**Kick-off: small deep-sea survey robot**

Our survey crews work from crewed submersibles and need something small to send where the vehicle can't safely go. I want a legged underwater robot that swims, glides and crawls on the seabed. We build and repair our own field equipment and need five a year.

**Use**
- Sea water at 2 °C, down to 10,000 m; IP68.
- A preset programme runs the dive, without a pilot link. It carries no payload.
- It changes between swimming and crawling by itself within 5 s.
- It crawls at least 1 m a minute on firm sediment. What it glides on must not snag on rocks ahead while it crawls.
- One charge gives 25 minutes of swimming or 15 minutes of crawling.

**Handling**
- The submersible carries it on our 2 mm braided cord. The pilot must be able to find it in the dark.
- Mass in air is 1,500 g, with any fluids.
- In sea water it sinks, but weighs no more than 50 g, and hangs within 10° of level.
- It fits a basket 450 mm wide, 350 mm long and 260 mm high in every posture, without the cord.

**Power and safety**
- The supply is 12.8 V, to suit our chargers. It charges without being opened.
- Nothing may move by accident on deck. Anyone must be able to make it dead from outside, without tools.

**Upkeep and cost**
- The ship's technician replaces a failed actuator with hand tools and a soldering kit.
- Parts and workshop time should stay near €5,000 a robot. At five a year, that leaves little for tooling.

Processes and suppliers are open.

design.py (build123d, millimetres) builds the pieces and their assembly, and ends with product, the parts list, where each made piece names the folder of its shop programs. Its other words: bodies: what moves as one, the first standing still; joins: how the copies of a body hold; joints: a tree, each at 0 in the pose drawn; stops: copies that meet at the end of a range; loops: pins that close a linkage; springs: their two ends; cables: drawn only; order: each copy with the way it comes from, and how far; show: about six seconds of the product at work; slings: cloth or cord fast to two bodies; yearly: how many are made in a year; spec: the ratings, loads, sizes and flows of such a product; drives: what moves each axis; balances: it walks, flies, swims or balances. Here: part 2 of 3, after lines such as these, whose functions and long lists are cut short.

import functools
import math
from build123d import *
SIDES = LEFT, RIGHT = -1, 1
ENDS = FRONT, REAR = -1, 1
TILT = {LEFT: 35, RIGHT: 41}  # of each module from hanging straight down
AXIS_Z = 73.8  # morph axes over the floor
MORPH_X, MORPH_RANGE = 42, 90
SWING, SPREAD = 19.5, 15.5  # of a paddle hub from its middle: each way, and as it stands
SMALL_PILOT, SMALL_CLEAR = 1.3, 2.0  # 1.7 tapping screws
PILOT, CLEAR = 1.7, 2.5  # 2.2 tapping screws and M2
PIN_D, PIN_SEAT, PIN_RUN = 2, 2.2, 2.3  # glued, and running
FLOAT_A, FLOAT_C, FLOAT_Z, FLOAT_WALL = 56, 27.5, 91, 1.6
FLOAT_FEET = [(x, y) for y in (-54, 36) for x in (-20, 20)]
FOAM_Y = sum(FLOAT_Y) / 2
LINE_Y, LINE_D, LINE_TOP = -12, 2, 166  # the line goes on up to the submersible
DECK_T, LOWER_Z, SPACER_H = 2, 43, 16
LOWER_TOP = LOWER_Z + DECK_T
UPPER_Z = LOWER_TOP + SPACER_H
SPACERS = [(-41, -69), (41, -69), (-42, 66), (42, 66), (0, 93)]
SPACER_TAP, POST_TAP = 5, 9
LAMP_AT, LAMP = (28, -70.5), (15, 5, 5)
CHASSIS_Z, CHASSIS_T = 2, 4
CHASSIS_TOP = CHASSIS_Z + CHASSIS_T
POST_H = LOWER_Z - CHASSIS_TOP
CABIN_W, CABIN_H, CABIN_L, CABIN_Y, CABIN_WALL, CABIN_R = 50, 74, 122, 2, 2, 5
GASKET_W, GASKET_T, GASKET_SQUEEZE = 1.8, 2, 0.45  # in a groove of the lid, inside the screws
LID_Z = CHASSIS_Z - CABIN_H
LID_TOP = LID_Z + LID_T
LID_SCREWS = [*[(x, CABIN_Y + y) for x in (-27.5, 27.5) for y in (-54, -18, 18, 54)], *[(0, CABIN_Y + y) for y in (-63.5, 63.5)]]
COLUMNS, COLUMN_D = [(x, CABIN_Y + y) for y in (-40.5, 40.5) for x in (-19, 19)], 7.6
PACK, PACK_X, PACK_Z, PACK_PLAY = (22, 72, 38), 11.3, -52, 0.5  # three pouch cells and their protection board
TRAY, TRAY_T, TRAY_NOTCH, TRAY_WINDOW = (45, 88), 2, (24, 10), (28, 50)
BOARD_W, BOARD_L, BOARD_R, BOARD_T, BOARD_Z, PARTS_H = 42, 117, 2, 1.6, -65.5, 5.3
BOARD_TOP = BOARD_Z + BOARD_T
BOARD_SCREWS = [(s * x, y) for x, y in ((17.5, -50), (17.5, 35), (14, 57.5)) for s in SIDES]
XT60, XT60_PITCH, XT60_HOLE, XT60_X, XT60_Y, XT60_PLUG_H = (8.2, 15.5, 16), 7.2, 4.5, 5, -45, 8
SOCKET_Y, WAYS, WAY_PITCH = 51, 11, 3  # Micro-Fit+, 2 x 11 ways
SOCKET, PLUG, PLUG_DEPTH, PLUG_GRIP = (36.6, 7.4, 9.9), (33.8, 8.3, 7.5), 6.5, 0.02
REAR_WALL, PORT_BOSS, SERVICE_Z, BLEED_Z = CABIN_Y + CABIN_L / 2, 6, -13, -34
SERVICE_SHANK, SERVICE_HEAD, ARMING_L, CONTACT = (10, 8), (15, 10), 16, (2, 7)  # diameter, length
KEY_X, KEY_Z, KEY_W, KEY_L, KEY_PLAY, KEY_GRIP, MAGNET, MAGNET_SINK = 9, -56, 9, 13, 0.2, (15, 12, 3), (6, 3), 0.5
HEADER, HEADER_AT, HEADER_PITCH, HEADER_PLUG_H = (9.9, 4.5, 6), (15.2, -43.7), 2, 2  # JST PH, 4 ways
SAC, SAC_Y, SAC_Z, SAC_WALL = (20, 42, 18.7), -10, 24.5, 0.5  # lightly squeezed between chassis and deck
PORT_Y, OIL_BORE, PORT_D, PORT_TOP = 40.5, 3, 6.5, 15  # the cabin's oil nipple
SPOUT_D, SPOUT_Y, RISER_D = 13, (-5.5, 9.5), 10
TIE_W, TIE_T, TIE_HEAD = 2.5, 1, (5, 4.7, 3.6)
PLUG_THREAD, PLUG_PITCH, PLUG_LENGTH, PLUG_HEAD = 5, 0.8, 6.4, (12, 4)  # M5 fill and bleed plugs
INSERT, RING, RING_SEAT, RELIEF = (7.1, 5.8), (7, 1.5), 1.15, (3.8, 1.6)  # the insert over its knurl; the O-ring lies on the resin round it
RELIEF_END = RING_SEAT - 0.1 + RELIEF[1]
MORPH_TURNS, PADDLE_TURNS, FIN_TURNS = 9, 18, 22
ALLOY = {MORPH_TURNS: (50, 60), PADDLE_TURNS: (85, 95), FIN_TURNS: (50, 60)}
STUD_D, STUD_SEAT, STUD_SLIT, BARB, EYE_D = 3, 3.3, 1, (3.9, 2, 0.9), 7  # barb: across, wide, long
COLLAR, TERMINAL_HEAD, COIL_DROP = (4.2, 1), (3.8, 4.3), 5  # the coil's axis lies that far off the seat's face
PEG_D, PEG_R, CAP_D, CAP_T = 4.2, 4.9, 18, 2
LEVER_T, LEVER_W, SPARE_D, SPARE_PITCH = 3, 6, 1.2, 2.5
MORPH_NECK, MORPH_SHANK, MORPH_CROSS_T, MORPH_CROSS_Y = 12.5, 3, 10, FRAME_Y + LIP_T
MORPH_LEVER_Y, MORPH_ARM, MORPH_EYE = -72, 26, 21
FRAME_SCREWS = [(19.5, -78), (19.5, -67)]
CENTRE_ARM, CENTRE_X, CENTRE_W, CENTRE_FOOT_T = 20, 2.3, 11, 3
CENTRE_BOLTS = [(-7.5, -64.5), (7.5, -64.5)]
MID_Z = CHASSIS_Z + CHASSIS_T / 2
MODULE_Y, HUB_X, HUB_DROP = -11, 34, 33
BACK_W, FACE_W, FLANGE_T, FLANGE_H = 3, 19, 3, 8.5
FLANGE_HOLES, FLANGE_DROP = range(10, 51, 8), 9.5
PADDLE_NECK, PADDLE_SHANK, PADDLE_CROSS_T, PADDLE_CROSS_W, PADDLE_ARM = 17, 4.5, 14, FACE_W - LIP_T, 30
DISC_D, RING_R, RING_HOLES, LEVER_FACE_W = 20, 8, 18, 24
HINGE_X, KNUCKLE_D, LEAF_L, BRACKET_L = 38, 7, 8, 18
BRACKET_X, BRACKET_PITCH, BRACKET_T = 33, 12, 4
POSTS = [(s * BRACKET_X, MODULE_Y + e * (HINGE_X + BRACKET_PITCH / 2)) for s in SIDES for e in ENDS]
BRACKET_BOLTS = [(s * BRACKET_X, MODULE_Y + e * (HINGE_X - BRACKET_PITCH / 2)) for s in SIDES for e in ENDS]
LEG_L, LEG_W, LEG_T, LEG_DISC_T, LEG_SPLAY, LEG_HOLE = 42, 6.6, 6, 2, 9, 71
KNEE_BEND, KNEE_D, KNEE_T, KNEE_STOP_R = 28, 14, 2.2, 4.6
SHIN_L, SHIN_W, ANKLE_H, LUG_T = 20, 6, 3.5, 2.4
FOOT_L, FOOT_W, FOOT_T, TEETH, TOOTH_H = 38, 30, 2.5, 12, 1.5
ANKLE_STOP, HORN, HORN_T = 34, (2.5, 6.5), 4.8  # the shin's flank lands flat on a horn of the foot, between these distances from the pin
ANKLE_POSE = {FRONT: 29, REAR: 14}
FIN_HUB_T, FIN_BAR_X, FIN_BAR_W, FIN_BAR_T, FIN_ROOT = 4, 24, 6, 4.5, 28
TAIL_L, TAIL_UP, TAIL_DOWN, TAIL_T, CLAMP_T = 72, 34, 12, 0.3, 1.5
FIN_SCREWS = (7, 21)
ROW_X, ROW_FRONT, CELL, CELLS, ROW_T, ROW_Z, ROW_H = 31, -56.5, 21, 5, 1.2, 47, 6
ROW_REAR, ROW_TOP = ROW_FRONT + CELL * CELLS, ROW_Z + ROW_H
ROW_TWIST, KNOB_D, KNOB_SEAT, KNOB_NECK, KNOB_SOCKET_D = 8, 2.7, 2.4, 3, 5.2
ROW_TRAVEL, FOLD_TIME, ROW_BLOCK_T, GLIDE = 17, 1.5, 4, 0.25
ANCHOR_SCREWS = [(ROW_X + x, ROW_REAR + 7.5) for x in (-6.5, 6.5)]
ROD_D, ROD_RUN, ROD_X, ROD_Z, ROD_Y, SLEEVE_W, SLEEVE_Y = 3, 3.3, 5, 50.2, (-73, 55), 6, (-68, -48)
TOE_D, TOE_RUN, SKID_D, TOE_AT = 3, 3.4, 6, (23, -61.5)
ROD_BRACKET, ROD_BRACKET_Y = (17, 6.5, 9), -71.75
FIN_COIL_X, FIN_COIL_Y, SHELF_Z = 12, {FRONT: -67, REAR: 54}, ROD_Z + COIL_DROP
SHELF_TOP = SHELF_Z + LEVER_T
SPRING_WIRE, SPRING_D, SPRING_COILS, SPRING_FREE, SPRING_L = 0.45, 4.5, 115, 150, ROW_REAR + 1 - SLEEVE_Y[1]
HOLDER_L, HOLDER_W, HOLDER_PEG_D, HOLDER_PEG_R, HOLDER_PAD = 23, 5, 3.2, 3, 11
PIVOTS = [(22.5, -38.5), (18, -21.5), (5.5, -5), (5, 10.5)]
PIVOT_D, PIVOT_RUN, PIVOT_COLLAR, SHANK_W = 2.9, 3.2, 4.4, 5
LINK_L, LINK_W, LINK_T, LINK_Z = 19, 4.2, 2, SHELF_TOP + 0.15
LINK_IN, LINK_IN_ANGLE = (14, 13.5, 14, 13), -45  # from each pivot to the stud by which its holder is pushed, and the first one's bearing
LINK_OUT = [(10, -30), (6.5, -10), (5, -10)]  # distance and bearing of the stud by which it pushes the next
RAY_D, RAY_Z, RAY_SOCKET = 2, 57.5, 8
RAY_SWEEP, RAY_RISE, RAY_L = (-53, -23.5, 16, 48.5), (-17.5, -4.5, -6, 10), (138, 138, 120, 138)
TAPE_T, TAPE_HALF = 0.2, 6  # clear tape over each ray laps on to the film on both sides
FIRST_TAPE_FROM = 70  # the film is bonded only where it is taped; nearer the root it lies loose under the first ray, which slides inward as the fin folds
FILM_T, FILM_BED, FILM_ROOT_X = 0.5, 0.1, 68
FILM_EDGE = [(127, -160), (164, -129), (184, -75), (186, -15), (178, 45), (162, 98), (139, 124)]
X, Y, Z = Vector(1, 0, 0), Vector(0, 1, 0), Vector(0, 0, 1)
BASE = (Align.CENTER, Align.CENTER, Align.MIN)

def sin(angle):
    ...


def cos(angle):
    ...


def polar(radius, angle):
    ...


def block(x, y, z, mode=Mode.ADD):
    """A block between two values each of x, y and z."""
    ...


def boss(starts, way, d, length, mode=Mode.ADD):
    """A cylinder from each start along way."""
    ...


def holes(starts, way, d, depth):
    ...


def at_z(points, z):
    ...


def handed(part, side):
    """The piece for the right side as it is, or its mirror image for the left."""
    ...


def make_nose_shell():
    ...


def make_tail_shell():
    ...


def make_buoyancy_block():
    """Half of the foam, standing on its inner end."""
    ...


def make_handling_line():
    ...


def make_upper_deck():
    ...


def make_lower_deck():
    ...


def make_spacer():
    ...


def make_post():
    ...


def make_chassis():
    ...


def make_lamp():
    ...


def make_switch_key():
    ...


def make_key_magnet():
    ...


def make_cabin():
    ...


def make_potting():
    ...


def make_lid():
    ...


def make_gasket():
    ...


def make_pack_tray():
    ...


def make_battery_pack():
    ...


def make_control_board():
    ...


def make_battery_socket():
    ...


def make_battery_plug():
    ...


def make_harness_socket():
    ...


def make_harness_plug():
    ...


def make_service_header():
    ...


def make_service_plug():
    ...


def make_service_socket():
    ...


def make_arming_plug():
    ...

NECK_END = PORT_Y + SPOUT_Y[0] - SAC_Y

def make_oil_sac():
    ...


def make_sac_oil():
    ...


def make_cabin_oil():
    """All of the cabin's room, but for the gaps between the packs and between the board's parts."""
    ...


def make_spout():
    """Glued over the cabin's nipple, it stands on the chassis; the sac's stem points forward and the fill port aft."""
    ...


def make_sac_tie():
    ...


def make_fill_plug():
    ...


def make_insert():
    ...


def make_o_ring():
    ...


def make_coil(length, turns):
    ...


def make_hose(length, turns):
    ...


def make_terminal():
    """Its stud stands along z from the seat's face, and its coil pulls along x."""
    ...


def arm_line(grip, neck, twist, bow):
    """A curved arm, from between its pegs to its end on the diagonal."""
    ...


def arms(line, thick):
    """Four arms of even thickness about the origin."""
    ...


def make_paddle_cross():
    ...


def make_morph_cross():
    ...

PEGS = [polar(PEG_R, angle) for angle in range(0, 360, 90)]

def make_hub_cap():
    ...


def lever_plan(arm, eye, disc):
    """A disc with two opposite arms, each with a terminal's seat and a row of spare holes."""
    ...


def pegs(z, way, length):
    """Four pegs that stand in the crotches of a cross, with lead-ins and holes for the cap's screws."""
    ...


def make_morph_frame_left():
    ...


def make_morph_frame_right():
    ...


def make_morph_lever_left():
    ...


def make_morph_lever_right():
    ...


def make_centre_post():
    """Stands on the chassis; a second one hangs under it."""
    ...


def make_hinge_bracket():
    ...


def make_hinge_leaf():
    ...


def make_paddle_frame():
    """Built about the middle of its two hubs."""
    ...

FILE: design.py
def make_paddle_lever():
    ring = [polar(RING_R, 90 + k * 360 / RING_HOLES) for k in range(RING_HOLES)]
    with BuildPart() as lever:
        extrude(Plane.XY.offset(LEVER_FACE_W) * lever_plan(PADDLE_ARM, PADDLE_ARM, DISC_D), amount=LEVER_T, dir=-Z)
        boss([(0, 0, LEVER_FACE_W)], -Z, DISC_D - 0.4, LEVER_FACE_W - PADDLE_CROSS_W - 0.6)
        boss([(0, 0, LEVER_FACE_W)], -Z, CAP_D - 2, LEVER_FACE_W - PADDLE_CROSS_W)
        pegs(PADDLE_CROSS_W, -Z, PADDLE_CROSS_T)
        holes(at_z([*ring, (0, 0)], LEVER_FACE_W), -Z, SMALL_PILOT, LEVER_FACE_W - PADDLE_CROSS_W)
    return lever.part


def ring_pair(angle):
    """Two opposite places on a hub's ring of holes, that far round from its lever."""
    return [polar(RING_R, 90 + angle), polar(RING_R, 270 + angle)]


def make_leg():
    knee_w = LEG_DISC_T + LEG_T / 2
    with BuildPart() as leg:
        with BuildSketch(Plane.YZ):
            with Locations((-(LEG_L - 2) / 2, knee_w)):
                SlotCenterToCenter(LEG_L + 2, LEG_T)
        extrude(amount=LEG_W / 2, both=True)
        fillet([edge for edge in leg.edges() if abs(edge.center().X) > LEG_W / 2 - 0.1], 0.6)
        Cylinder(DISC_D / 2, LEG_DISC_T, align=BASE)
        boss([(0, 0, 0)], Z, 11, LEG_DISC_T + 2)
        block((-KNEE_T / 2 - 0.2, KNEE_T / 2 + 0.2), (-LEG_L - LEG_T, -LEG_L + KNEE_D / 2 + 0.5), (0, 2 * knee_w), Mode.SUBTRACT)
        holes([(-LEG_W / 2, -LEG_L + y, knee_w) for y in (0, KNEE_STOP_R)], X, PIN_SEAT, LEG_W)
        holes([(0, -y, 0) for y in range(12, 33, 4)], Z, 1.5, 2 * knee_w)
        holes(ring_pair(LEG_HOLE) + ring_pair(-LEG_HOLE), Z, SMALL_CLEAR, LEG_DISC_T)  # one pair for a front leg, one for a rear leg
    return leg.part


def make_shin():
    half, play = SHIN_W / 2, math.degrees((PIN_RUN - PIN_D) / 2 / KNEE_STOP_R)
    with BuildPart() as shin:
        with BuildSketch():
            with Locations((0, -SHIN_L)):
                Circle(half)
                Rectangle(SHIN_W, SHIN_L - LEG_T / 2 - 0.6, align=(Align.CENTER, Align.MIN))
        extrude(amount=half, both=True)
        fillet([edge for edge in shin.edges() if abs(edge.center().Z) > half - 0.1 and edge.center().Y < -LEG_T], 0.6)
        boss([(-KNEE_T / 2, 0, 0)], X, KNEE_D, KNEE_T)
        holes([(-half, 0, 0)], X, PIN_RUN, SHIN_W)
        with BuildSketch(Plane.YZ):  # the leg's second pin runs in this slot
            SlotArc(Edge.make_circle(KNEE_STOP_R, start_angle=play - KNEE_BEND, end_angle=-play), PIN_RUN)
        extrude(amount=KNEE_T, both=True, mode=Mode.SUBTRACT)
        block((-half, half), (-SHIN_L + half + 0.8, -SHIN_L - half), (-LUG_T / 2 - 0.25, LUG_T / 2 + 0.25), Mode.SUBTRACT)
        holes([(0, -SHIN_L, -half)], Z, PIN_SEAT, SHIN_W)
    return shin.part


def make_foot():
    """Built about the ankle pin; the teeth rake toward +x, the rear."""
    sole, pitch = -ANKLE_H - FOOT_T, FOOT_L / TEETH
    teeth = [point for k in range(TEETH) for x in [k * pitch - FOOT_L / 2] for point in ((x, sole), (x + pitch - 0.4, sole - TOOTH_H), (x + pitch, sole - TOOTH_H))]
    with BuildPart() as foot:
        with BuildSketch():
            Polygon((-FOOT_L / 2, -ANKLE_H), *teeth, (FOOT_L / 2, -ANKLE_H), align=None)
        extrude(amount=FOOT_W / 2, both=True)
        with BuildSketch():
            with Locations((0, -ANKLE_H / 2)):
                Rectangle(SHIN_W, ANKLE_H)
            Circle(SHIN_W / 2)
        extrude(amount=LUG_T / 2, both=True)
        for s in SIDES:  # horns before and behind the shin
            low, high = (polar(SHIN_W / 2, -ANKLE_STOP) + polar(along, 90 - ANKLE_STOP) for along in HORN)
            horn = [(low.X, -ANKLE_H), (high.X + 3.5, -ANKLE_H), (high.X + 1.2, high.Y - 0.8), (high.X, high.Y), (low.X, low.Y)]
            with BuildSketch():
                Polygon(*[(s * x, y) for x, y in horn][::s], align=None)
            extrude(amount=HORN_T / 2, both=True)
        for s in SIDES:  # ribs beside the shin
            with BuildSketch(Plane.ZY):
                Polygon((s * (SHIN_W / 2 + 0.6), -ANKLE_H), (s * 12, -ANKLE_H), (s * (SHIN_W / 2 + 0.6), -1.4), align=None)
            extrude(amount=1.2, both=True)
        holes([(0, 0, -LUG_T / 2)], Z, PIN_RUN, LUG_T)
    return foot.part


def make_fin_bracket():
    with BuildPart() as bracket:
        Cylinder(DISC_D / 2, FIN_HUB_T, align=BASE)
        block((0, FIN_BAR_X), (-FIN_BAR_T / 2, FIN_BAR_T / 2), (0, FIN_HUB_T))
        block((FIN_BAR_X - FIN_BAR_W / 2, FIN_BAR_X + FIN_BAR_W / 2), (-FIN_BAR_T / 2, FIN_BAR_T / 2), (0, FIN_ROOT))
        fillet(bracket.edges().filter_by(Axis.Y).sort_by_distance((FIN_BAR_X - FIN_BAR_W / 2, 0, FIN_HUB_T))[0], 6)
        holes(ring_pair(LEG_HOLE + LEG_SPLAY) + ring_pair(-LEG_HOLE - LEG_SPLAY), Z, SMALL_CLEAR, FIN_HUB_T)
        holes([(FIN_BAR_X, -FIN_BAR_T / 2, w) for w in FIN_SCREWS], Y, SMALL_PILOT, FIN_BAR_T)
    return bracket.part


TAIL_CORNERS = [(-FIN_BAR_W / 2, 0), (FIN_BAR_W / 2, 0), (TAIL_L - 12, -TAIL_DOWN), (TAIL_L, FIN_ROOT + TAIL_UP), (FIN_BAR_W / 2, FIN_ROOT), (-FIN_BAR_W / 2, FIN_ROOT)]


def make_tail_fin():
    with BuildPart() as fin:
        with BuildSketch():
            film = Polygon(*TAIL_CORNERS, align=None)
            fillet(film.vertices().sort_by(Axis.X)[-2:], 2)
            with Locations(*[(0, w) for w in FIN_SCREWS]):
                Circle(SMALL_CLEAR / 2, mode=Mode.SUBTRACT)
        extrude(amount=TAIL_T / 2, both=True)
    return fin.part


def make_fin_clamp():
    """Holds the film to the bracket; its two ribs stiffen the fin's edges."""
    with BuildPart() as clamp:
        with BuildSketch():
            with Locations((0, FIN_ROOT / 2)):
                RectangleRounded(FIN_BAR_W, FIN_ROOT, 1)
            for root, tip, inward in ((TAIL_CORNERS[1], TAIL_CORNERS[2], 1), (TAIL_CORNERS[4], TAIL_CORNERS[3], -1)):
                start = Vector(root) + Vector(-1, 2 * inward)
                end = start + (Vector(tip) - Vector(root)) * 0.7
                SlotCenterPoint((start + end) / 2, end, 1.2)
            with Locations(*[(0, w) for w in FIN_SCREWS]):
                Circle(SMALL_CLEAR / 2, mode=Mode.SUBTRACT)
        extrude(amount=CLAMP_T / 2, both=True)
    return clamp.part


# ---------------------------------------------------------------- pectoral fins

def cell_y(k):
    return ROW_FRONT + (k + 0.5) * CELL


def knobs(y, d=KNOB_D):
    """The two rear ends of a cell's arms, at that y: a neck on the diagonal and a round knob."""
    with BuildSketch() as ends:
        for s in SIDES:
            with Locations(Location((s * CELL / 2, y), 90 + s * 135)):
                Circle(d / 2)
                Rectangle(KNOB_NECK + 0.01, ROW_T, align=(Align.MIN, Align.CENTER))
    return ends.sketch


def make_fin_cell():
    """An X whose front bar takes the knobs of the cell before it. It is cast with a slight twist, so that it turns its ray rearward."""
    half = CELL / 2
    with BuildPart() as cell:
        with BuildSketch():
            add(arms(arm_line(2.5, half * math.sqrt(2) - KNOB_NECK, ROW_TWIST, 0.4), ROW_T))
            add(knobs(half))
            add(knobs(half).mirror(Plane.XZ))
            with Locations((0, -half)):
                Rectangle(CELL, ROW_T)
                with GridLocations(CELL, 0, 2, 1):
                    Circle(KNOB_SOCKET_D / 2)
            add(knobs(-half, d=KNOB_SEAT), mode=Mode.SUBTRACT)
        extrude(amount=ROW_H / 2, both=True)
    return cell.part


def row_face(end):
    return ROW_FRONT - KNOB_SOCKET_D / 2 if end == FRONT else ROW_REAR + 1


def link_ends(k):
    """The studs at the front and at the rear of link k, which pushes holder k."""
    pivot = Vector(PIVOTS[k])
    if k == 0:
        rear = pivot + polar(LINK_IN[0], LINK_IN_ANGLE)
        return rear - Y * LINK_L, rear
    front = Vector(PIVOTS[k - 1]) + polar(*LINK_OUT[k - 1])
    gap = front - pivot
    turn = math.acos((gap.length ** 2 + LINK_IN[k] ** 2 - LINK_L ** 2) / (2 * gap.length * LINK_IN[k]))
    return front, pivot + gap.normalized().rotate(Axis.Z, math.degrees(turn)) * LINK_IN[k]


def studs(places, z, d, top):
    """Upright studs with lead-ins."""
    boss(at_z(places, z), Z, d, top - 0.3 - z)
    with Locations(*at_z(places, top - 0.3)):
        Cone(d / 2, d / 2 - 0.3, 0.3, align=BASE)


def shelf(end, outer_x):
    """The plate under which the fin coil's terminal hangs."""
    y = FIN_COIL_Y[end]
    block((ROD_X - SLEEVE_W / 2, outer_x), (y - EYE_D / 2, y + EYE_D / 2), (SHELF_Z, SHELF_TOP))
    holes([(FIN_COIL_X, y, SHELF_Z)], Z, STUD_SEAT, LEVER_T)


ROW_SPAN, SLEEVE_X = (ROW_X - CELL / 2 - 1, ROW_X + CELL / 2 + 1), (ROD_X - SLEEVE_W / 2, ROD_X + SLEEVE_W / 2)


def row_cap(side):
    """Its flat face pushes the first cell, whose front bar slides across it as that cell turns."""
    face, stud = row_face(FRONT), link_ends(0)[0]
    back, outer_x = face - ROW_BLOCK_T, stud.X + SHANK_W / 2
    with BuildPart() as cap:
        block(ROW_SPAN, (back, face), (ROW_Z, ROW_TOP))
        block((ROW_SPAN[0], outer_x), (back - 2, back + 2), (ROW_TOP - LEVER_T, SHELF_TOP))
        shelf(FRONT, outer_x)
        studs([stud], SHELF_TOP, PIN_D, UPPER_Z - GLIDE)
        block(SLEEVE_X, SLEEVE_Y, (ROD_Z - SLEEVE_W / 2, ROD_Z + SLEEVE_W / 2))
        block(SLEEVE_X, (SLEEVE_Y[0], back), (ROD_Z, SHELF_Z))
        holes([(ROD_X, SLEEVE_Y[0], ROD_Z)], Y, ROD_RUN, SLEEVE_Y[1] - SLEEVE_Y[0])
        boss([(*TOE_AT, ROW_Z)], -Z, TOE_D, ROW_Z - LOWER_Z)
        boss([(*TOE_AT, LOWER_TOP + GLIDE)], Z, SKID_D, ROW_Z - GLIDE - LOWER_TOP - GLIDE)
        chamfer(cap.edges().group_by(Axis.Z)[0], 0.3)
    return handed(cap.part, side)


def row_anchor(side):
    face, back = row_face(REAR), FIN_COIL_Y[REAR] + EYE_D / 2
    with BuildPart() as anchor:
        block(ROW_SPAN, (face, face + 10.5), (LOWER_TOP, ROW_TOP))
        boss([(ROW_X + s * CELL / 2, ROW_REAR, LOWER_TOP) for s in SIDES], Z, KNOB_SOCKET_D, ROW_TOP - LOWER_TOP)
        block((ROW_SPAN[0], ROW_SPAN[0] + ROW_BLOCK_T), (back - EYE_D, back), (ROW_TOP, SHELF_Z))
        shelf(REAR, ROW_SPAN[0] + ROW_BLOCK_T)
        block(SLEEVE_X, (face, back), (LOWER_TOP, SHELF_Z))
        holes([(ROD_X, face, ROD_Z)], Y, ROD_D + 0.2, ROD_Y[1] - face)
        extrude(Pos(ROW_X, 0, ROW_Z) * knobs(ROW_REAR, d=KNOB_SEAT), amount=SHELF_TOP - ROW_Z, dir=Z, mode=Mode.SUBTRACT)
        holes(at_z(ANCHOR_SCREWS, LOWER_TOP), Z, PILOT, ROW_TOP - LOWER_TOP)
    return handed(anchor.part, side)


def make_row_cap_left():
    return row_cap(LEFT)


def make_row_cap_right():
    return row_cap(RIGHT)


def make_row_anchor_left():
    return row_anchor(LEFT)


def make_row_anchor_right():
    return row_anchor(RIGHT)


def make_rod_bracket():
    """Takes the front ends of both guide rods."""
    with BuildPart() as bracket:
        Box(*ROD_BRACKET, align=BASE)
        fillet(bracket.edges().filter_by(Axis.Y).group_by(Axis.Z)[-1], 2)
        holes([(s * ROD_X, ROD_Y[0] - ROD_BRACKET_Y - 0.3, ROD_Z - LOWER_TOP) for s in SIDES], Y, ROD_D + 0.2, ROD_BRACKET[1])
        holes([(0, 0, 0)], Z, PILOT, ROD_BRACKET[2])
    return bracket.part


def make_guide_rod():
    with BuildPart() as rod:
        Cylinder(ROD_D / 2, ROD_Y[1] - ROD_Y[0], align=BASE)
        chamfer(rod.edges().filter_by(GeomType.CIRCLE), 0.3)
    return rod.part


def make_return_spring():
    with BuildPart() as spring:
        Cylinder(SPRING_D / 2, SPRING_L, align=BASE)
        Hole(SPRING_D / 2 - SPRING_WIRE)
    return spring.part


def make_fin_link():
    with BuildPart() as link:
        with BuildSketch():
            SlotCenterToCenter(LINK_L, LINK_W)
            with GridLocations(LINK_L, 0, 2, 1):
                Circle(PIN_RUN / 2, mode=Mode.SUBTRACT)
        extrude(amount=LINK_T)
    return link.part


def ray_way(k, side=RIGHT):
    return Vector(side * cos(RAY_SWEEP[k]) * cos(RAY_RISE[k]), sin(RAY_SWEEP[k]) * cos(RAY_RISE[k]), sin(RAY_RISE[k]))


def ray_root(k, side=RIGHT):
    return Vector(side * (ROW_X + HOLDER_L), cell_y(k), RAY_Z)


def make_ray_holder(k, side):
    """Glides between the decks and pivots in the upper one; its barbed pegs grip the centre of cell k."""
    top, root = UPPER_Z - GLIDE, ray_root(k)
    centre, pivot, tip = Vector(ROW_X, cell_y(k)), Vector(PIVOTS[k]), Vector(root.X, root.Y)
    posts = [centre + polar(HOLDER_PEG_R, ROW_TWIST + angle) for angle in range(0, 360, 90)]
    pins = [link_ends(k)[1], *[link_ends(j)[0] for j in range(k + 1, 4)][:1]]
    with BuildPart() as holder:
        with BuildSketch(Plane.XY.offset(SHELF_Z)):
            SlotCenterPoint((centre + pivot) / 2, pivot, SHANK_W)
            SlotCenterPoint((centre + tip) / 2, tip, HOLDER_W)
            with Locations(*pins):
                Circle(LINK_W / 2)
        extrude(amount=LEVER_T, dir=Z)
        with BuildSketch(Plane.XY.offset(SHELF_TOP)):
            SlotCenterPoint((centre + X * HOLDER_PAD + tip) / 2, tip, HOLDER_W)
            with Locations(pivot):
                Circle(PIVOT_COLLAR / 2)
        extrude(amount=top - SHELF_TOP, dir=Z)
        studs([pivot], top, PIVOT_D, UPPER_Z + DECK_T + 0.3)
        studs(pins, SHELF_TOP, PIN_D, top)
        boss(at_z([centre], ROW_TOP), Z, 10, SHELF_TOP - ROW_TOP)
        boss([root - ray_way(k)], ray_way(k), 4.4, RAY_SOCKET + 1)
        boss(at_z(posts, ROW_Z), Z, HOLDER_PEG_D, ROW_H)
        with Locations(*at_z(posts, LOWER_TOP + GLIDE)):
            Cone(HOLDER_PEG_D / 2 - 0.5, HOLDER_PEG_D / 2 + 0.3, ROW_Z - LOWER_TOP - GLIDE, align=BASE)
        holes([root], ray_way(k), RAY_D + 0.2, RAY_SOCKET + 1)
        holes([(ROW_X + x, centre.Y, top) for x in (HOLDER_PAD, HOLDER_L - 5)], -Z, 1.5, top - SHELF_Z)
    return handed(holder.part, side)


def make_ray(length):
    with BuildPart() as ray:
        Cylinder(RAY_D / 2, length, align=BASE)
    return ray.part


def film_facets(k):
    """The two flat triangles in which the film lies between ray k and the next; the first two corners of each are their fold."""
    roots = [ray_root(j) - Z * (RAY_D / 2 - FILM_BED) for j in (k, k + 1)]
    tips = [root + ray_way(j) * 200 for j, root in zip((k, k + 1), roots)]
    if k == 2:
        roots, tips = roots[::-1], tips[::-1]
    hem = [roots[0] + (tips[0] - tips[1]) * 0.3, tips[0] + (tips[0] - tips[1]) * 0.3] * (k != 1)  # beyond the outermost rays
    return [roots[0], tips[1], roots[1]], [roots[0], tips[1], *(hem[::-1] or [tips[0]])]


def film_depth(k):
    """The film's thickness, measured upright."""
    return 2 * FILM_T / sum(abs((b - a).cross(c - a).normalized().Z) for a, b, c, *_ in film_facets(k))


def film_plan():
    with BuildSketch() as plan:
        with BuildLine():
            Spline(*FILM_EDGE)
            front, rear = (ray_root(k) + ray_way(k) * ((FILM_ROOT_X - ray_root(k).X) / ray_way(k).X) + Y * e * 3 for k, e in ((0, FRONT), (3, REAR)))
            Polyline(FILM_EDGE[0], (front.X, front.Y), (rear.X, rear.Y), FILM_EDGE[-1])
        make_face()
    return plan.sketch


def make_film(k, side):
    """One of the three gores of a pectoral fin's membrane."""
    with BuildPart() as film:
        for corners in film_facets(k):
            extrude(Face(Wire.make_polygon(corners)), amount=film_depth(k), dir=-Z)
        extrude(film_plan(), amount=150, both=True, mode=Mode.INTERSECT)
    return handed(film.part, side)


def make_ray_tape(k, side):
    """Lies over ray k out to the film's edge, and on the film before and behind it. Only the first stops short of the film's root."""
    way, bed = ray_way(k), ray_root(k) - Z * (RAY_D / 2 - FILM_BED)
    section = Plane(ray_root(k), x_dir=Z.cross(way), z_dir=way)
    facets = [corners for j in (k - 1, k) if 0 <= j < 3 for corners in film_facets(j)]
    normals = [(b - a).cross(c - a).normalized() for a, b, c, *_ in facets if abs((b - a).cross(c - a).normalized().dot(way)) < 1e-6]
    foot = section.to_local_coords(bed)
    slopes = [-n.dot(section.x_dir) / n.dot(section.y_dir) for n in (normals[0], normals[-1])]
    with BuildPart() as tape:
        with BuildSketch(section.offset(FIRST_TAPE_FROM if k == 0 else 0)):
            for grow, mode in ((TAPE_T, Mode.ADD), (0, Mode.SUBTRACT)):
                hems = [(e * (TAPE_HALF + TAPE_T - grow), foot.Y + e * (TAPE_HALF + TAPE_T - grow) * slope + grow) for e, slope in zip(ENDS, slopes)]
                Circle(RAY_D / 2 + grow, mode=mode)
                Polygon(*[(x, grow - TAPE_HALF) for x, _ in hems], hems[1], (0, foot.Y + grow), hems[0], align=None, mode=mode)
        extrude(amount=max(RAY_L) + RAY_SOCKET)
        extrude(film_plan(), amount=150, both=True, mode=Mode.INTERSECT)
    return handed(tape.part, side)


# ---------------------------------------------------------------- standard parts

@functools.cache
def make_screw(d, length, head_d, head_h, point=0.0):
    with BuildPart() as screw:
        Cylinder(head_d / 2, head_h, align=BASE)
        fillet(screw.edges().group_by(Axis.Z)[-1], head_h * 0.5)
        boss([(0, 0, 0)], -Z, d, length - point)
        if point:
            with Locations((0, 0, -length)):
                Cone(0.1 * d, d / 2, point, align=BASE)
        with Locations((0, 0, head_h / 2)):
            Box(d, d / 4, head_h, align=BASE, mode=Mode.SUBTRACT)
            Box(d / 4, d, head_h, align=BASE, mode=Mode.SUBTRACT)
    return screw.part


def tapping(d, length):
    return make_screw(d, length, *{1.7: (3.2, 1.4), 2.2: (4.2, 1.8)}[d], 0.8 * d)


def pan_head(d, length):
    return make_screw(d, length, *{2: (4, 1.6), 3: (5.6, 2.4)}[d])


def make_button_screw(length):
    with BuildPart() as screw:
        Cylinder(2.85, 1.65, align=BASE)
        chamfer(screw.edges().group_by(Axis.Z)[-1], 1.2)
        boss([(0, 0, 0)], -Z, 3, length)
        with BuildSketch(Plane.XY.offset(1.65)):
            RegularPolygon(1, 6, major_radius=False)
        extrude(amount=-1, mode=Mode.SUBTRACT)
    return screw.part


def make_nut(d, flats, height):
    with BuildPart() as nut:
        with BuildSketch():
            RegularPolygon(flats / 2, 6, major_radius=False)
            Circle(d / 2, mode=Mode.SUBTRACT)
        extrude(amount=height)
    return nut.part


def make_lock_nut():
    with BuildPart() as nut:
        add(make_nut(3, 5.5, 2.4))
        Cylinder(2.6, 4, align=BASE)
        chamfer(nut.edges().group_by(Axis.Z)[-1], 0.4)
        Hole(1.5)
    return nut.part


def make_pin(length):
    with BuildPart() as pin:
        Cylinder(PIN_D / 2, length, align=BASE)
        chamfer(pin.edges().filter_by(GeomType.CIRCLE), 0.2)
    return pin.part


# ---------------------------------------------------------------- where things lie

BODY = Pos(0, 0, AXIS_Z)
LEGS = [(s, e) for s in SIDES for e in ENDS]
FLIP, TURN, AFT = Rot(180, 0, 0), Rot(0, 180, 0), Rot(-90, 0, 0)
OIL_PORTS = [BODY * Pos(0, y, z) * AFT for y, z in ((PORT_Y + SPOUT_Y[1], SAC_Z), (REAR_WALL + PORT_BOSS, BLEED_Z))]  # fill and bleed
SERVICE = BODY * Pos(0, REAR_WALL + PORT_BOSS, SERVICE_Z) * AFT
KEY = BODY * Pos(KEY_X, REAR_WALL, KEY_Z)


def point(place, *offset):
    return (place * Pos(*offset)).position


def axis(place, way):
    return point(place, *way) - place.position


def on_body(points, z, turn=Rot(0, 0, 0)):
    return [BODY * Pos(x, y, z) * turn for x, y in points]


def module(s):
    return Location(Plane((s * MORPH_X, MODULE_Y, AXIS_Z), x_dir=(0, s, 0), z_dir=(s * cos(TILT[s]), 0, sin(TILT[s]))))


def morph_axis(s, y):
    """On the morph axis, with z forward."""
    return BODY * Pos(s * MORPH_X, y, 0) * Rot(90, 0, 0)


def morph_hub(s, y):
    return morph_axis(s, y) * Rot(0, 0, s * (TILT[s] - MORPH_RANGE / 2))


def window(s, e):
    return module(s) * Pos(s * e * HUB_X, -HUB_DROP, 0)


def hub(s, e):
    return window(s, e) * Rot(0, 0, s * e * SPREAD)


def leg(s, e):
    return hub(s, e) * Pos(0, 0, LEVER_FACE_W + FIN_HUB_T * (e == REAR)) * Rot(0, 0, s * e * LEG_SPLAY)


def knee(s, e):
    return leg(s, e) * Pos(0, -LEG_L, LEG_DISC_T + LEG_T / 2)


def shin(s, e):
    return knee(s, e) * Rot(KNEE_BEND, 0, 0)


def ankle(s, e):
    return shin(s, e) * Pos(0, -SHIN_L, 0)


def foot(s, e):
    return ankle(s, e) * Rot(0, 0, -s * e * ANKLE_POSE[e]) * Rot(0, 90 - 90 * s, 0)


def fin_bracket(s):
    return hub(s, REAR) * Pos(0, 0, LEVER_FACE_W) * Rot(0, 0, 90 - 90 * s)


def tail_fin(s, lift):
    """Flat on the bar of the fin bracket, that far above it."""
    return fin_bracket(s) * Pos(FIN_BAR_X, s * (FIN_BAR_T / 2 + lift), 0) * Rot(90, 0, 0)


def facing(seats, way):
    """The two terminals of a coil, with their studs along way and each turned toward the other."""
    return [Location(Plane(here, x_dir=there - here, z_dir=way)) for here, there in (seats, seats[::-1])]


def paddle_terminals(s, up):
    """At the front lever and at the rear one."""
    return facing([point(hub(s, e), 0, up * PADDLE_ARM, LEVER_FACE_W - LEVER_T) for e in ENDS], axis(module(s), Z))


def morph_terminals(s, up):
    """At the centre post and at the lever."""
    back = MORPH_LEVER_Y + LEVER_T
    return facing([point(BODY, s * CENTRE_X, back, MID_Z + up * CENTRE_ARM), point(morph_hub(s, back), 0, up * MORPH_EYE, 0)], -Y)


def fin_terminals(s):
    """At the cap and at the anchor."""
    return facing([point(BODY, s * FIN_COIL_X, FIN_COIL_Y[e], SHELF_Z) for e in ENDS], Z)


def coil_ends(terminals):
    return [point(place, 0, 0, -COIL_DROP) for place in terminals]


def between(terminals):
    return Location(Plane(coil_ends(terminals)[0], x_dir=axis(terminals[0], Z), z_dir=axis(terminals[0], X)))


def span(terminals):
    return (terminals[1].position - terminals[0].position).length


def link_studs(s, k):
    return [point(BODY, s * stud.X, stud.Y, LINK_Z) for stud in link_ends(k)]


def link_place(s, k):
    front, rear = link_studs(s, k)
    return Location(Plane((front + rear) / 2, x_dir=rear - front, z_dir=Z))


UP, DOWN = LEVELS = 1, -1

if __name__ == "__main__":
    terminal, hub_cap, paddle_cross, paddle_lever, paddle_frame = make_terminal(), make_hub_cap(), make_paddle_cross(), make_paddle_lever(), make_paddle_frame()
    fin_cell, long_ray, spacer, post, centre_post = make_fin_cell(), make_ray(RAY_L[0]), make_spacer(), make_post(), make_centre_post()
    short_ray, bracket, leaf, leg_bar, shin_bar, foot_pad = make_ray(RAY_L[2]), make_hinge_bracket(), make_hinge_leaf(), make_leg(), make_shin(), make_foot()
    tail_bracket, tail_film, tail_clamp, foam, morph_cross = make_fin_bracket(), make_tail_fin(), make_fin_clamp(), make_buoyancy_block(), make_morph_cross()
    pack, battery_socket, battery_plug = make_battery_pack(), make_battery_socket(), make_battery_plug()
    hinge_pin, short_pin, m3_nut, deck_screw = make_pin(BRACKET_L), make_pin(SHIN_W), make_lock_nut(), make_button_screw(8)
    fill_plug, o_ring, insert, guide_rod, return_spring, fin_link = make_fill_plug(), make_o_ring(), make_insert(), make_guide_rod(), make_return_spring(), make_fin_link()
    paddle_coil, paddle_hose = ({up: make(span(paddle_terminals(RIGHT, up)), PADDLE_TURNS) for up in LEVELS} for make in (make_coil, make_hose))
    fin_coil, fin_hose = (make(span(fin_terminals(RIGHT)), FIN_TURNS) for make in (make_coil, make_hose))
    morph_cross_y, cross_w = MORPH_CROSS_Y + MORPH_CROSS_T / 2, PADDLE_CROSS_W - PADDLE_CROSS_T / 2

    assembly = Compound(children=[
        BODY * Pos(0, 0, CHASSIS_Z) * make_chassis(),  # Chassis
        BODY * make_cabin(),  # Cabin
        BODY * make_lid(),  # Lid
        BODY * Pos(0, 0, LID_TOP - GASKET_SQUEEZE / 2) * make_gasket(),  # Gasket
        BODY * make_potting(),  # Potting
        BODY * Pos(0, 0, PACK_Z - TRAY_T) * make_pack_tray(),  # Pack tray
        *[BODY * Pos(s * PACK_X, CABIN_Y, PACK_Z) * pack for s in SIDES],  # Battery pack
        BODY * Pos(0, 0, BOARD_Z) * make_control_board(),  # Control board
        *[BODY * Pos(s * XT60_X, XT60_Y, BOARD_TOP) * battery_socket for s in SIDES],  # Battery socket
        *[BODY * Pos(s * XT60_X, XT60_Y, BOARD_TOP + XT60[2]) * battery_plug for s in SIDES],  # Battery plug
        BODY * Pos(0, SOCKET_Y, BOARD_TOP) * make_harness_socket(),  # Harness socket
        BODY * Pos(0, SOCKET_Y, BOARD_TOP + SOCKET[2]) * make_harness_plug(),  # Harness plug
        BODY * Pos(*HEADER_AT, BOARD_TOP) * make_service_header(),  # Service header
        BODY * Pos(*HEADER_AT, BOARD_TOP + HEADER[2]) * make_service_plug(),  # Service plug
        SERVICE * make_service_socket(),  # Service socket
        SERVICE * Pos(0, 0, SERVICE_HEAD[1]) * make_arming_plug(),  # Arming plug
        KEY * make_switch_key(),  # Switch key
        KEY * Pos(0, MAGNET_SINK, 0) * AFT * make_key_magnet(),  # Key magnet
        *[place * tapping(2.2, 9.5) for place in on_body(LID_SCREWS, LID_Z, FLIP)],  # Lid screw
        *[place * tapping(2.2, 6) for place in on_body(BOARD_SCREWS, BOARD_TOP)],  # Board screw
        *[place * tapping(2.2, 8) for place in on_body(COLUMNS, PACK_Z - TRAY_T, FLIP)],  # Tray screw
        *[place * tapping(2.2, 9.5) for place in on_body(COLUMNS, CHASSIS_TOP)],  # Cabin screw

        BODY * Pos(0, SAC_Y, SAC_Z) * make_oil_sac(),  # Oil sac
        BODY * Pos(0, SAC_Y, SAC_Z) * make_sac_oil(),  # Sac oil
        BODY * make_cabin_oil(),  # Cabin oil
        BODY * Pos(0, PORT_Y, 0) * make_spout(),  # Spout
        BODY * Pos(0, SAC_Y + NECK_END - TIE_HEAD[1] / 2, SAC_Z) * Rot(90, 0, 0) * make_sac_tie(),  # Sac tie
        *[port * fill_plug for port in OIL_PORTS],  # Fill plug
        *[port * Pos(0, 0, -RING_SEAT / 2) * o_ring for port in OIL_PORTS],  # Plug seal
        *[port * Pos(0, 0, -RING_SEAT - INSERT[1]) * insert for port in OIL_PORTS],  # Plug insert

        *[place * post for place in on_body(POSTS, CHASSIS_TOP)],  # Post
        *[place * pan_head(3, 14) for place in on_body(POSTS, CHASSIS_Z - BRACKET_T, FLIP)],  # Post screw
        *[place * deck_screw for place in on_body(POSTS, LOWER_TOP)],  # Deck screw
        BODY * Pos(0, 0, LOWER_Z) * make_lower_deck(),  # Lower deck
        BODY * Pos(0, 0, UPPER_Z) * make_upper_deck(),  # Upper deck
        *[place * spacer for place in on_body(SPACERS, LOWER_TOP)],  # Spacer
        *[place * pan_head(2, 6) for place in on_body(SPACERS, UPPER_Z + DECK_T) + on_body(SPACERS, LOWER_Z, FLIP)],  # Spacer screw
        BODY * Pos(*LAMP_AT, LOWER_TOP) * make_lamp(),  # Lamp
        BODY * Pos(0, 0, FLOAT_Z) * make_nose_shell(),  # Nose shell
        BODY * Pos(0, 0, FLOAT_Z) * make_tail_shell(),  # Tail shell
        *[BODY * Pos(0, FOAM_Y, FLOAT_Z) * Rot(0, 0, 90 + 90 * e) * Rot(90, 0, 0) * foam for e in ENDS],  # Buoyancy block
        *[place * tapping(2.2, 8) for place in on_body(FLOAT_FEET, UPPER_Z, FLIP)],  # Float screw
        BODY * Pos(0, LINE_Y, UPPER_Z) * make_handling_line(),  # Handling line

        *[BODY * Pos(s * ROW_X, cell_y(k), ROW_Z + ROW_H / 2) * Rot(0, 90 - 90 * s, 0) * fin_cell for s in SIDES for k in range(CELLS)],  # Fin cell
        BODY * make_row_anchor_left(),  # Row anchor left
        BODY * make_row_anchor_right(),  # Row anchor right
        BODY * make_row_cap_left(),  # Row cap left
        BODY * make_row_cap_right(),  # Row cap right
        *[BODY * Pos(s * x, y, LOWER_Z) * FLIP * tapping(2.2, 8) for s in SIDES for x, y in ANCHOR_SCREWS],  # Anchor screw
        *[BODY * Pos(s * ROD_X, ROD_Y[0], ROD_Z) * AFT * guide_rod for s in SIDES],  # Guide rod
        *[BODY * Pos(s * ROD_X, SLEEVE_Y[1], ROD_Z) * AFT * return_spring for s in SIDES],  # Return spring
        BODY * Pos(0, ROD_BRACKET_Y, LOWER_TOP) * make_rod_bracket(),  # Rod bracket
        BODY * Pos(0, ROD_BRACKET_Y, LOWER_Z) * FLIP * tapping(2.2, 8),  # Rod screw
        *[link_place(s, k) * fin_link for s in SIDES for k in range(4)],  # Fin link
        BODY * make_ray_holder(0, LEFT),  # First holder left
        BODY * make_ray_holder(1, LEFT),  # Second holder left
        BODY * make_ray_holder(2, LEFT),  # Third holder left
        BODY * make_ray_holder(3, LEFT),  # Fourth holder left
        BODY * make_ray_holder(0, RIGHT),  # First holder right
        BODY * make_ray_holder(1, RIGHT),  # Second holder right
        BODY * make_ray_holder(2, RIGHT),  # Third holder right
        BODY * make_ray_holder(3, RIGHT),  # Fourth holder right
        *[BODY * Location(Plane(ray_root(k, s), z_dir=ray_way(k, s))) * long_ray for s in SIDES for k in (0, 1, 3)],  # Long ray
        *[BODY * Location(Plane(ray_root(2, s), z_dir=ray_way(2, s))) * short_ray for s in SIDES],  # Short ray
        BODY * make_film(0, LEFT),  # Front film left
        BODY * make_film(1, LEFT),  # Middle film left
        BODY * make_film(2, LEFT),  # Rear film left
        BODY * make_film(0, RIGHT),  # Front film right
        BODY * make_film(1, RIGHT),  # Middle film right
        BODY * make_film(2, RIGHT),  # Rear film right
        BODY * make_ray_tape(0, LEFT),  # First tape left
        BODY * make_ray_tape(1, LEFT),  # Second tape left
        BODY * make_ray_tape(2, LEFT),  # Third tape left
        BODY * make_ray_tape(3, LEFT),  # Fourth tape left
        BODY * make_ray_tape(0, RIGHT),  # First tape right
        BODY * make_ray_tape(1, RIGHT),  # Second tape right
        BODY * make_ray_tape(2, RIGHT),  # Third tape right
        BODY * make_ray_tape(3, RIGHT),  # Fourth tape right
        *[place * terminal for s in SIDES for place in fin_terminals(s)],  # Fin terminal
        *[between(fin_terminals(s)) * fin_coil for s in SIDES],  # Fin coil
        *[between(fin_terminals(s)) * fin_hose for s in SIDES],  # Fin hose

        BODY * Pos(-MORPH_X, 0, 0) * make_morph_frame_left(),  # Morph frame left
        BODY * Pos(MORPH_X, 0, 0) * make_morph_frame_right(),  # Morph frame right
        *[BODY * Pos(s * x, y, CHASSIS_TOP) * tapping(2.2, 9.5) for s in SIDES for x, y in FRAME_SCREWS],  # Frame screw
        *[morph_axis(s, morph_cross_y) * morph_cross for s in SIDES],  # Morph cross
        morph_hub(LEFT, MORPH_LEVER_Y) * make_morph_lever_left(),  # Morph lever left
        morph_hub(RIGHT, MORPH_LEVER_Y) * make_morph_lever_right(),  # Morph lever right
        *[morph_hub(s, MORPH_CROSS_Y) * hub_cap for s in SIDES],  # Hub cap
        *[morph_hub(s, MORPH_CROSS_Y - CAP_T) * Pos(peg) * tapping(1.7, 6) for s in SIDES for peg in PEGS],  # Cap screw
        *[module(s) * Pos(-s * FLANGE_HOLES[-1], -FLANGE_DROP, BACK_W + FLANGE_T) * tapping(2.2, 8) for s in SIDES],  # Lug screw
        BODY * Pos(0, 0, CHASSIS_TOP) * centre_post,  # Centre post-1
        BODY * Pos(0, 0, CHASSIS_Z) * TURN * centre_post,  # Centre post-2
        *[place * pan_head(3, 16) for place in on_body(CENTRE_BOLTS, CHASSIS_Z - CENTRE_FOOT_T, FLIP)],  # Centre bolt
        *[place * m3_nut for place in on_body(CENTRE_BOLTS, CHASSIS_TOP + CENTRE_FOOT_T)],  # Centre nut
        *[morph_terminals(s, up)[0] * terminal for s in SIDES for up in LEVELS],  # Centre terminal
        *[morph_terminals(s, up)[1] * terminal for s in SIDES for up in LEVELS],  # Morph terminal
        between(morph_terminals(LEFT, UP)) * make_coil(span(morph_terminals(LEFT, UP)), MORPH_TURNS),  # Raising coil left
        between(morph_terminals(LEFT, UP)) * make_hose(span(morph_terminals(LEFT, UP)), MORPH_TURNS),  # Raising hose left
        between(morph_terminals(LEFT, DOWN)) * make_coil(span(morph_terminals(LEFT, DOWN)), MORPH_TURNS),  # Lowering coil left
        between(morph_terminals(LEFT, DOWN)) * make_hose(span(morph_terminals(LEFT, DOWN)), MORPH_TURNS),  # Lowering hose left
        between(morph_terminals(RIGHT, UP)) * make_coil(span(morph_terminals(RIGHT, UP)), MORPH_TURNS),  # Raising coil right
        between(morph_terminals(RIGHT, UP)) * make_hose(span(morph_terminals(RIGHT, UP)), MORPH_TURNS),  # Raising hose right
        between(morph_terminals(RIGHT, DOWN)) * make_coil(span(morph_terminals(RIGHT, DOWN)), MORPH_TURNS),  # Lowering coil right
        between(morph_terminals(RIGHT, DOWN)) * make_hose(span(morph_terminals(RIGHT, DOWN)), MORPH_TURNS),  # Lowering hose right

        *[BODY * Pos(s * MORPH_X, MODULE_Y + e * HINGE_X, 0) * Rot(0, 0, 90 - 90 * s) * bracket for s, e in LEGS],  # Hinge bracket
        *[place * pan_head(3, 12) for place in on_body(BRACKET_BOLTS, CHASSIS_Z - BRACKET_T, FLIP)],  # Bracket bolt
        *[place * m3_nut for place in on_body(BRACKET_BOLTS, CHASSIS_TOP)],  # Bracket nut
        *[morph_axis(s, MODULE_Y + e * HINGE_X + BRACKET_L / 2) * hinge_pin for s, e in LEGS],  # Hinge pin
        *[module(s) * Pos(s * e * HINGE_X, 0, 0) * leaf for s, e in LEGS],  # Hinge leaf
        *[module(s) * Pos(s * e * HINGE_X + k * FLANGE_HOLES.step / 2, -FLANGE_DROP, BACK_W + FLANGE_T) * tapping(2.2, 8) for s, e in LEGS for k in ENDS],  # Leaf screw
        *[module(s) * Pos(0, -HUB_DROP, 0) * paddle_frame for s in SIDES],  # Paddle frame
        *[window(s, e) * Pos(0, 0, cross_w) * paddle_cross for s, e in LEGS],  # Paddle cross
        *[hub(s, e) * paddle_lever for s, e in LEGS],  # Paddle lever
        *[hub(s, e) * Pos(0, 0, PADDLE_CROSS_W - PADDLE_CROSS_T) * FLIP * hub_cap for s, e in LEGS],  # Hub cap
        *[hub(s, e) * Pos(peg) * Pos(0, 0, PADDLE_CROSS_W - PADDLE_CROSS_T - CAP_T) * FLIP * tapping(1.7, 6) for s, e in LEGS for peg in PEGS[::2]],  # Hub screw
        *[paddle_terminals(s, up)[ENDS.index(e)] * terminal for s, e in LEGS for up in LEVELS],  # Paddle terminal
        *[between(paddle_terminals(s, UP)) * paddle_coil[UP] for s in SIDES],  # Spreading coil
        *[between(paddle_terminals(s, UP)) * paddle_hose[UP] for s in SIDES],  # Spreading hose
        *[between(paddle_terminals(s, DOWN)) * paddle_coil[DOWN] for s in SIDES],  # Closing coil
        *[between(paddle_terminals(s, DOWN)) * paddle_hose[DOWN] for s in SIDES],  # Closing hose
        *[leg(s, e) * leg_bar for s, e in LEGS],  # Leg
        *[leg(s, FRONT) * Pos(at) * Pos(0, 0, LEG_DISC_T) * tapping(1.7, 6) for s in SIDES for at in ring_pair(-s * LEG_HOLE)],  # Front leg screw
        *[leg(s, REAR) * Pos(at) * Pos(0, 0, LEG_DISC_T) * tapping(1.7, 10) for s in SIDES for at in ring_pair(s * LEG_HOLE)],  # Rear leg screw
        *[shin(s, e) * shin_bar for s, e in LEGS],  # Shin
        *[knee(s, e) * Pos(-SHIN_W / 2, y, 0) * Rot(0, 90, 0) * short_pin for s, e in LEGS for y in (0, KNEE_STOP_R)],  # Knee pin
        *[ankle(s, e) * Pos(0, 0, -SHIN_W / 2) * short_pin for s, e in LEGS],  # Ankle pin
        *[foot(s, e) * foot_pad for s, e in LEGS],  # Foot
        *[fin_bracket(s) * tail_bracket for s in SIDES],  # Fin bracket
        *[tail_fin(s, TAIL_T / 2) * tail_film for s in SIDES],  # Tail fin
        *[tail_fin(s, TAIL_T + CLAMP_T / 2) * tail_clamp for s in SIDES],  # Fin clamp
        *[tail_fin(s, TAIL_T + CLAMP_T) * Pos(0, w, 0) * Rot(90 + 90 * s, 0, 0) * tapping(1.7, 6) for s in SIDES for w in FIN_SCREWS],  # Fin screw
    ])

# ---------------------------------------------------------------- the product

SIDE = {LEFT: "left", RIGHT: "right"}
END = {FRONT: "front", REAR: "rear"}
ORDINALS, GORES = ("First", "Second", "Third", "Fourth"), ("Front", "Middle", "Rear")
WHITE, BLACK, PALE = "white plastic", "#1c1e1c plastic", "#cfe4dc plastic"


def made(name, material, finish, **more):
    return {name: {"folder": name.lower().replace(" ", "_"), "material": material, "finish": finish, **more}}


def printed(*names):
    return {key: entry for name in names for key, entry in made(name, "resin", WHITE).items()}


def standard(size, *names):
    return {name: {"bought": size, "finish": "stainless steel"} for name in names}


def actuator(turns):
    start, finish = ALLOY[turns]
    return f"shape-memory coil actuator, NiTi 0.6 x 4.2, As {start} C, Af {finish} C, {turns} turns, in oil-filled silicone hose 1.5 x 2.5, with 2 mm crimps sealed in nylon snap studs, 12.8 V pulsed, 13 A"


def sma(coil, hose, turns):
    unit = actuator(turns)
    return {coil: {"bought": unit, "material": "nickel-titanium", "finish": "blackened steel", "flexible": True, "grams": round(0.028 * turns, 2)},
            hose: {"bought": unit, "material": "silicone", "finish": "clear", "grams": round(0.08 * turns, 2)}}


def tapped(d, length, depth):
    return [{"male": False, "d": d, "pitch": {2: 0.4, 3: 0.5}[d], "from": [0, 0, z], "to": [0, 0, z + way * depth]} for z, way in ((0, 1), (length, -1))]


def both(*names):
    return [f"{name} {SIDE[s]}" for name in names for s in SIDES]


def every(name, count, first=1):
    return [f"{name}-{k}" for k in range(first, first + count)]


def of_side(name, s, count=1):
    return every(name, count, 1 + count * SIDES.index(s))


def of_leg(name, s, e, count=1, skip=0):
    return every(name, count, 1 + skip + count * LEGS.index((s, e)))


def hand(name, s):
    return f"{name} {SIDE[s]}-1"


def leg_name(s, e):
    return f"{SIDE[s]} {END[e]} leg"


def shin_name(s, e):
    return f"{SIDE[s]} {END[e]} shin"


def foot_name(s, e):
    return f"{SIDE[s]} {END[e]} foot"


def ray_name(s, k):
    return f"{SIDE[s]} ray {k + 1}"


def ray_copy(s, k):
    return of_side("Short ray", s)[0] if k == 2 else of_side("Long ray", s, 3)[min(k, 2)]


def holder_copy(s, k):
    return hand(f"{ORDINALS[k]} holder", s)


def tape_copy(s, k):
    return hand(f"{ORDINALS[k]} tape", s)


def leg_screws(s, e):
    return of_side(f"{END[e].title()} leg screw", s, 2)


def tail_copies(s):
    return [*of_side("Fin bracket", s), *of_side("Tail fin", s), *of_side("Fin clamp", s), *of_side("Fin screw", s, 2)]


pieces = {
    **printed("Nose shell", "Tail shell", "Hub cap", "Centre post", "Hinge bracket", "Hinge leaf", "Paddle frame", "Paddle lever", "Leg", "Shin", "Foot", "Fin link",
              *both("Morph frame", "Morph lever", "Row anchor", *[f"{ordinal} holder" for ordinal in ORDINALS])),
    **{key: entry for name in ("Rod bracket", *both("Row cap")) for key, entry in made(name, "resin", BLACK).items()},
    **made("Return spring", "stainless steel 304", "stainless steel"),
    **made("Fin bracket", "PA12", WHITE),
    **made("Fin clamp", "PA12", WHITE, flexible=True),
    **made("Buoyancy block", "foam", "#d8cfb4 plastic", grams=191),  # syntactic foam, glass spheres in epoxy, 608 kg/m3, rated to 116 MPa
    **made("Upper deck", "phenolic laminate", BLACK),
    **made("Lower deck", "phenolic laminate", BLACK),
    **made("Spacer", "acetal (POM)", WHITE, threads=tapped(2, SPACER_H, SPACER_TAP)),
    **made("Post", "acrylic", "clear", threads=tapped(3, POST_H, POST_TAP)),
    **made("Chassis", "acrylic", "clear"),
    **made("Cabin", "resin", "clear"),
    **made("Lid", "resin", "clear"),
    **made("Gasket", "rubber NBR", "white rubber"),  # silicone would swell in the oil
    **made("Pack tray", "acrylic", BLACK),
    **made("Control board", "FR4", "#14202e plastic"),
    **made("Spout", "resin", "#2f9e44 plastic"),
    **made("Switch key", "resin", WHITE),
    "Key magnet": {"bought": f"MAGNET {MAGNET[0]}x{MAGNET[1]}"},
    **made("Fill plug", "acetal (POM)", "#2f9e44 plastic", threads=[{"male": True, "d": PLUG_THREAD, "pitch": PLUG_PITCH, "from": [0, 0, -RELIEF_END], "to": [0, 0, -PLUG_LENGTH]}]),
    **made("Paddle cross", "silicone", PALE),
    **made("Morph cross", "silicone", PALE),
    **made("Fin cell", "silicone", PALE),
    **{key: entry for name in both(*[f"{gore} film" for gore in GORES]) for key, entry in made(name, "rubber NR", "clear").items()},  # translucent latex film
    **made("Tail fin", "PET", "clear", flexible=True),
    "Long ray": {"bought": f"pultruded carbon rod {RAY_D} x {RAY_L[0]}", "material": "carbon fibre", "finish": BLACK, "grams": 0.67},
    "Short ray": {"bought": f"pultruded carbon rod {RAY_D} x {RAY_L[2]}", "material": "carbon fibre", "finish": BLACK, "grams": 0.58},
    "Guide rod": {"bought": f"pultruded glass-fibre rod {ROD_D} x {ROD_Y[1] - ROD_Y[0]}", "material": "glass fibre", "finish": BLACK, "grams": 1.8},
    **{name: {"bought": f"clear polyurethane tape {2 * TAPE_HALF} x {TAPE_T}", "material": "TPE", "finish": "clear", "flexible": True, "grams": grams}
       for ordinal, grams in zip(ORDINALS, (0.2, 0.35, 0.35, 0.35)) for name in both(f"{ordinal} tape")},
    "Handling line": {"bought": "braided polyester cord 2 mm", "material": "cord", "finish": "#6b6238 fabric", "grams": 0.4},
    "Oil sac": {"bought": "latex bladder 40 x 84 mm", "material": "rubber NR", "finish": "#b5ad45 rubber", "grams": 4},
    "Sac oil": {"bought": "silicone oil 50 cSt", "material": "silicone", "finish": "clear", "grams": 58},  # a liquid, drawn as the room that it fills
    "Cabin oil": {"bought": "silicone oil 50 cSt, degassed", "material": "silicone", "finish": "clear", "grams": 203},  # 211 cm3 with the gaps; a liquid, drawn as the room that it fills
    "Sac tie": {"bought": "cable tie 2.5 x 100, nylon, 80 N", "material": "pa66", "finish": WHITE, "grams": 0.3, "flexible": True},
    "Plug seal": {"bought": f"ORING {RING[0]}x{RING[1]}", "material": "rubber NBR"},  # stays soft in cold water at full depth
    "Plug insert": {"bought": "knurled threaded insert M5 x 5.8, 7.1 across", "material": "stainless steel 316", "finish": "stainless steel", "grams": 0.9,
                    "threads": [{"male": False, "d": PLUG_THREAD, "pitch": PLUG_PITCH, "from": [0, 0, INSERT[1]], "to": [0, 0, 0]}]},
    "Potting": {"bought": "potting epoxy", "material": "epoxy resin", "finish": "#c9b98a plastic", "grams": 1.7},
    "Lamp": {"bought": "potted red LED lamp 12 V 0.25 W", "material": "epoxy resin", "finish": "#ff5a50 plastic", "grams": 0.6},
    "Battery pack": {"bought": "lithium-polymer pouch battery pack, 3 high-voltage cells, 12.8 V charged, 1300 mAh 20C, with balancing protection board and thermistor", "finish": "black plastic", "grams": 120},
    "Battery socket": {"bought": "XT60 board connector, male, 30 A", "material": "PA6", "finish": "#c2a24e plastic", "grams": 3.5},
    "Battery plug": {"bought": "XT60 cable plug, female, 30 A", "material": "PA6", "finish": "#c2a24e plastic", "grams": 3.5},
    "Harness socket": {"bought": "Micro-Fit+ vertical board header, 3 mm pitch, 22 ways, 13 A", "material": "PA6", "finish": "black plastic", "grams": 4},
    "Harness plug": {"bought": "Micro-Fit+ keyed plug, 3 mm pitch, 22 ways, 13 A", "material": "PA6", "finish": "black plastic", "grams": 5},
    "Service header": {"bought": "JST PH board header B4B-PH-K, 4 ways, 2 A", "material": "PA6", "finish": WHITE, "grams": 0.3},
    "Service plug": {"bought": "JST PH keyed plug PHR-4, 4 ways, 2 A", "material": "PA6", "finish": WHITE, "grams": 0.2},
    "Service socket": {"bought": "wet-mate bulkhead socket, 4 ways, keyed, 5 A, full ocean depth", "material": "epoxy resin", "finish": "black plastic", "grams": 5},
    "Arming plug": {"bought": "wet-mate blanking plug with two bare titanium water-sensing pins, 4 ways, keyed, full ocean depth", "material": "epoxy resin", "finish": "black plastic", "grams": 5},
    # A coil comes with both terminals and a tail of lead on each, which is spliced to the harness under a glued sleeve
    **{f"{place} terminal": {"bought": actuator(turns), "material": "PA6", "finish": WHITE, "grams": 0.2}
       for place, turns in (("Fin", FIN_TURNS), ("Centre", MORPH_TURNS), ("Morph", MORPH_TURNS), ("Paddle", PADDLE_TURNS))},
    **sma("Fin coil", "Fin hose", FIN_TURNS),
    **sma("Spreading coil", "Spreading hose", PADDLE_TURNS),
    **sma("Closing coil", "Closing hose", PADDLE_TURNS),
    **{key: entry for s in SIDES for job in ("Raising", "Lowering") for key, entry in sma(f"{job} coil {SIDE[s]}", f"{job} hose {SIDE[s]}", MORPH_TURNS).items()},
    **standard("TAPPING 1.7x6", "Cap screw", "Hub screw", "Front leg screw", "Fin screw"),
    **standard("TAPPING 1.7x10", "Rear leg screw"),
    **standard("TAPPING 2.2x6", "Board screw"),
    **standard("TAPPING 2.2x8", "Tray screw", "Anchor screw", "Lug screw", "Leaf screw", "Float screw", "Rod screw"),
    **standard("TAPPING 2.2x9.5", "Lid screw", "Cabin screw", "Frame screw"),
    **standard("ISO7045 M2x6", "Spacer screw"),
    **standard("ISO7045 M3x12", "Bracket bolt"),
    **standard("ISO7045 M3x14", "Post screw"),
    **standard("ISO7045 M3x16", "Centre bolt"),
    **standard("ISO7380 M3x8", "Deck screw"),
    **standard("ISO10511 M3", "Bracket nut", "Centre nut"),
    **standard(f"ISO2338 {PIN_D}x{BRACKET_L}", "Hinge pin"),
    **standard(f"ISO2338 {PIN_D}x{SHIN_W}", "Knee pin", "Ankle pin"),
}

bodies, joints, loops, drives, stops, springs, slings = {"body": []}, [], [], [], [], [], []
joins = [["Buoyancy block-1", "Nose shell-1", "glue"], ["Buoyancy block-2", "Tail shell-1", "glue"],
         ["Potting-1", "Cabin-1", "glue"], ["Lamp-1", "Lower deck-1", "glue"], ["Handling line-1", "Upper deck-1", "tie"],
         ["Plug insert-1", "Spout-1", "glue"], ["Plug insert-2", "Cabin-1", "glue"], ["Spout-1", "Cabin-1", "glue"], ["Oil sac-1", "Spout-1", "press"], ["Sac tie-1", "Oil sac-1", "tie"],
         ["Service socket-1", "Cabin-1", "glue"], ["Arming plug-1", "Service socket-1", "press"], ["Service header-1", "Control board-1", "solder"], ["Service plug-1", "Service header-1", "press"],
         ["Key magnet-1", "Switch key-1", "glue"], ["Switch key-1", "Cabin-1", "snap"],
         ["Harness socket-1", "Control board-1", "solder"], ["Harness plug-1", "Harness socket-1", "press"]]  # that plug also latches
COIL_PULL, COIL_PEAK = 5, 10  # newtons from a hot coil
MORPH_TIME, SNAP_TIME, BEAT = 0.75, 0.28, 0.45  # seconds, and beats a second


def hang(coil, hose, terminals, start, end):
    for copy in (coil, hose):
        springs.append({"copy": copy, "from": [start, coil_ends(terminals)[0]], "to": [end, coil_ends(terminals)[1]]})


def drive(joint, by, arm, speed):
    drives.append({"joint": joint, "by": by, "rated": round(COIL_PULL * arm, 3), "peak": round(COIL_PEAK * arm, 3), "speed": round(speed), "brake": False})


def stopped(joint, *between):
    """A joint whose range ends, both ways, where these two copies meet."""
    joints.append(joint)
    stops.extend({"joint": joint["name"], "at": at, "between": between} for at in joint["range"])
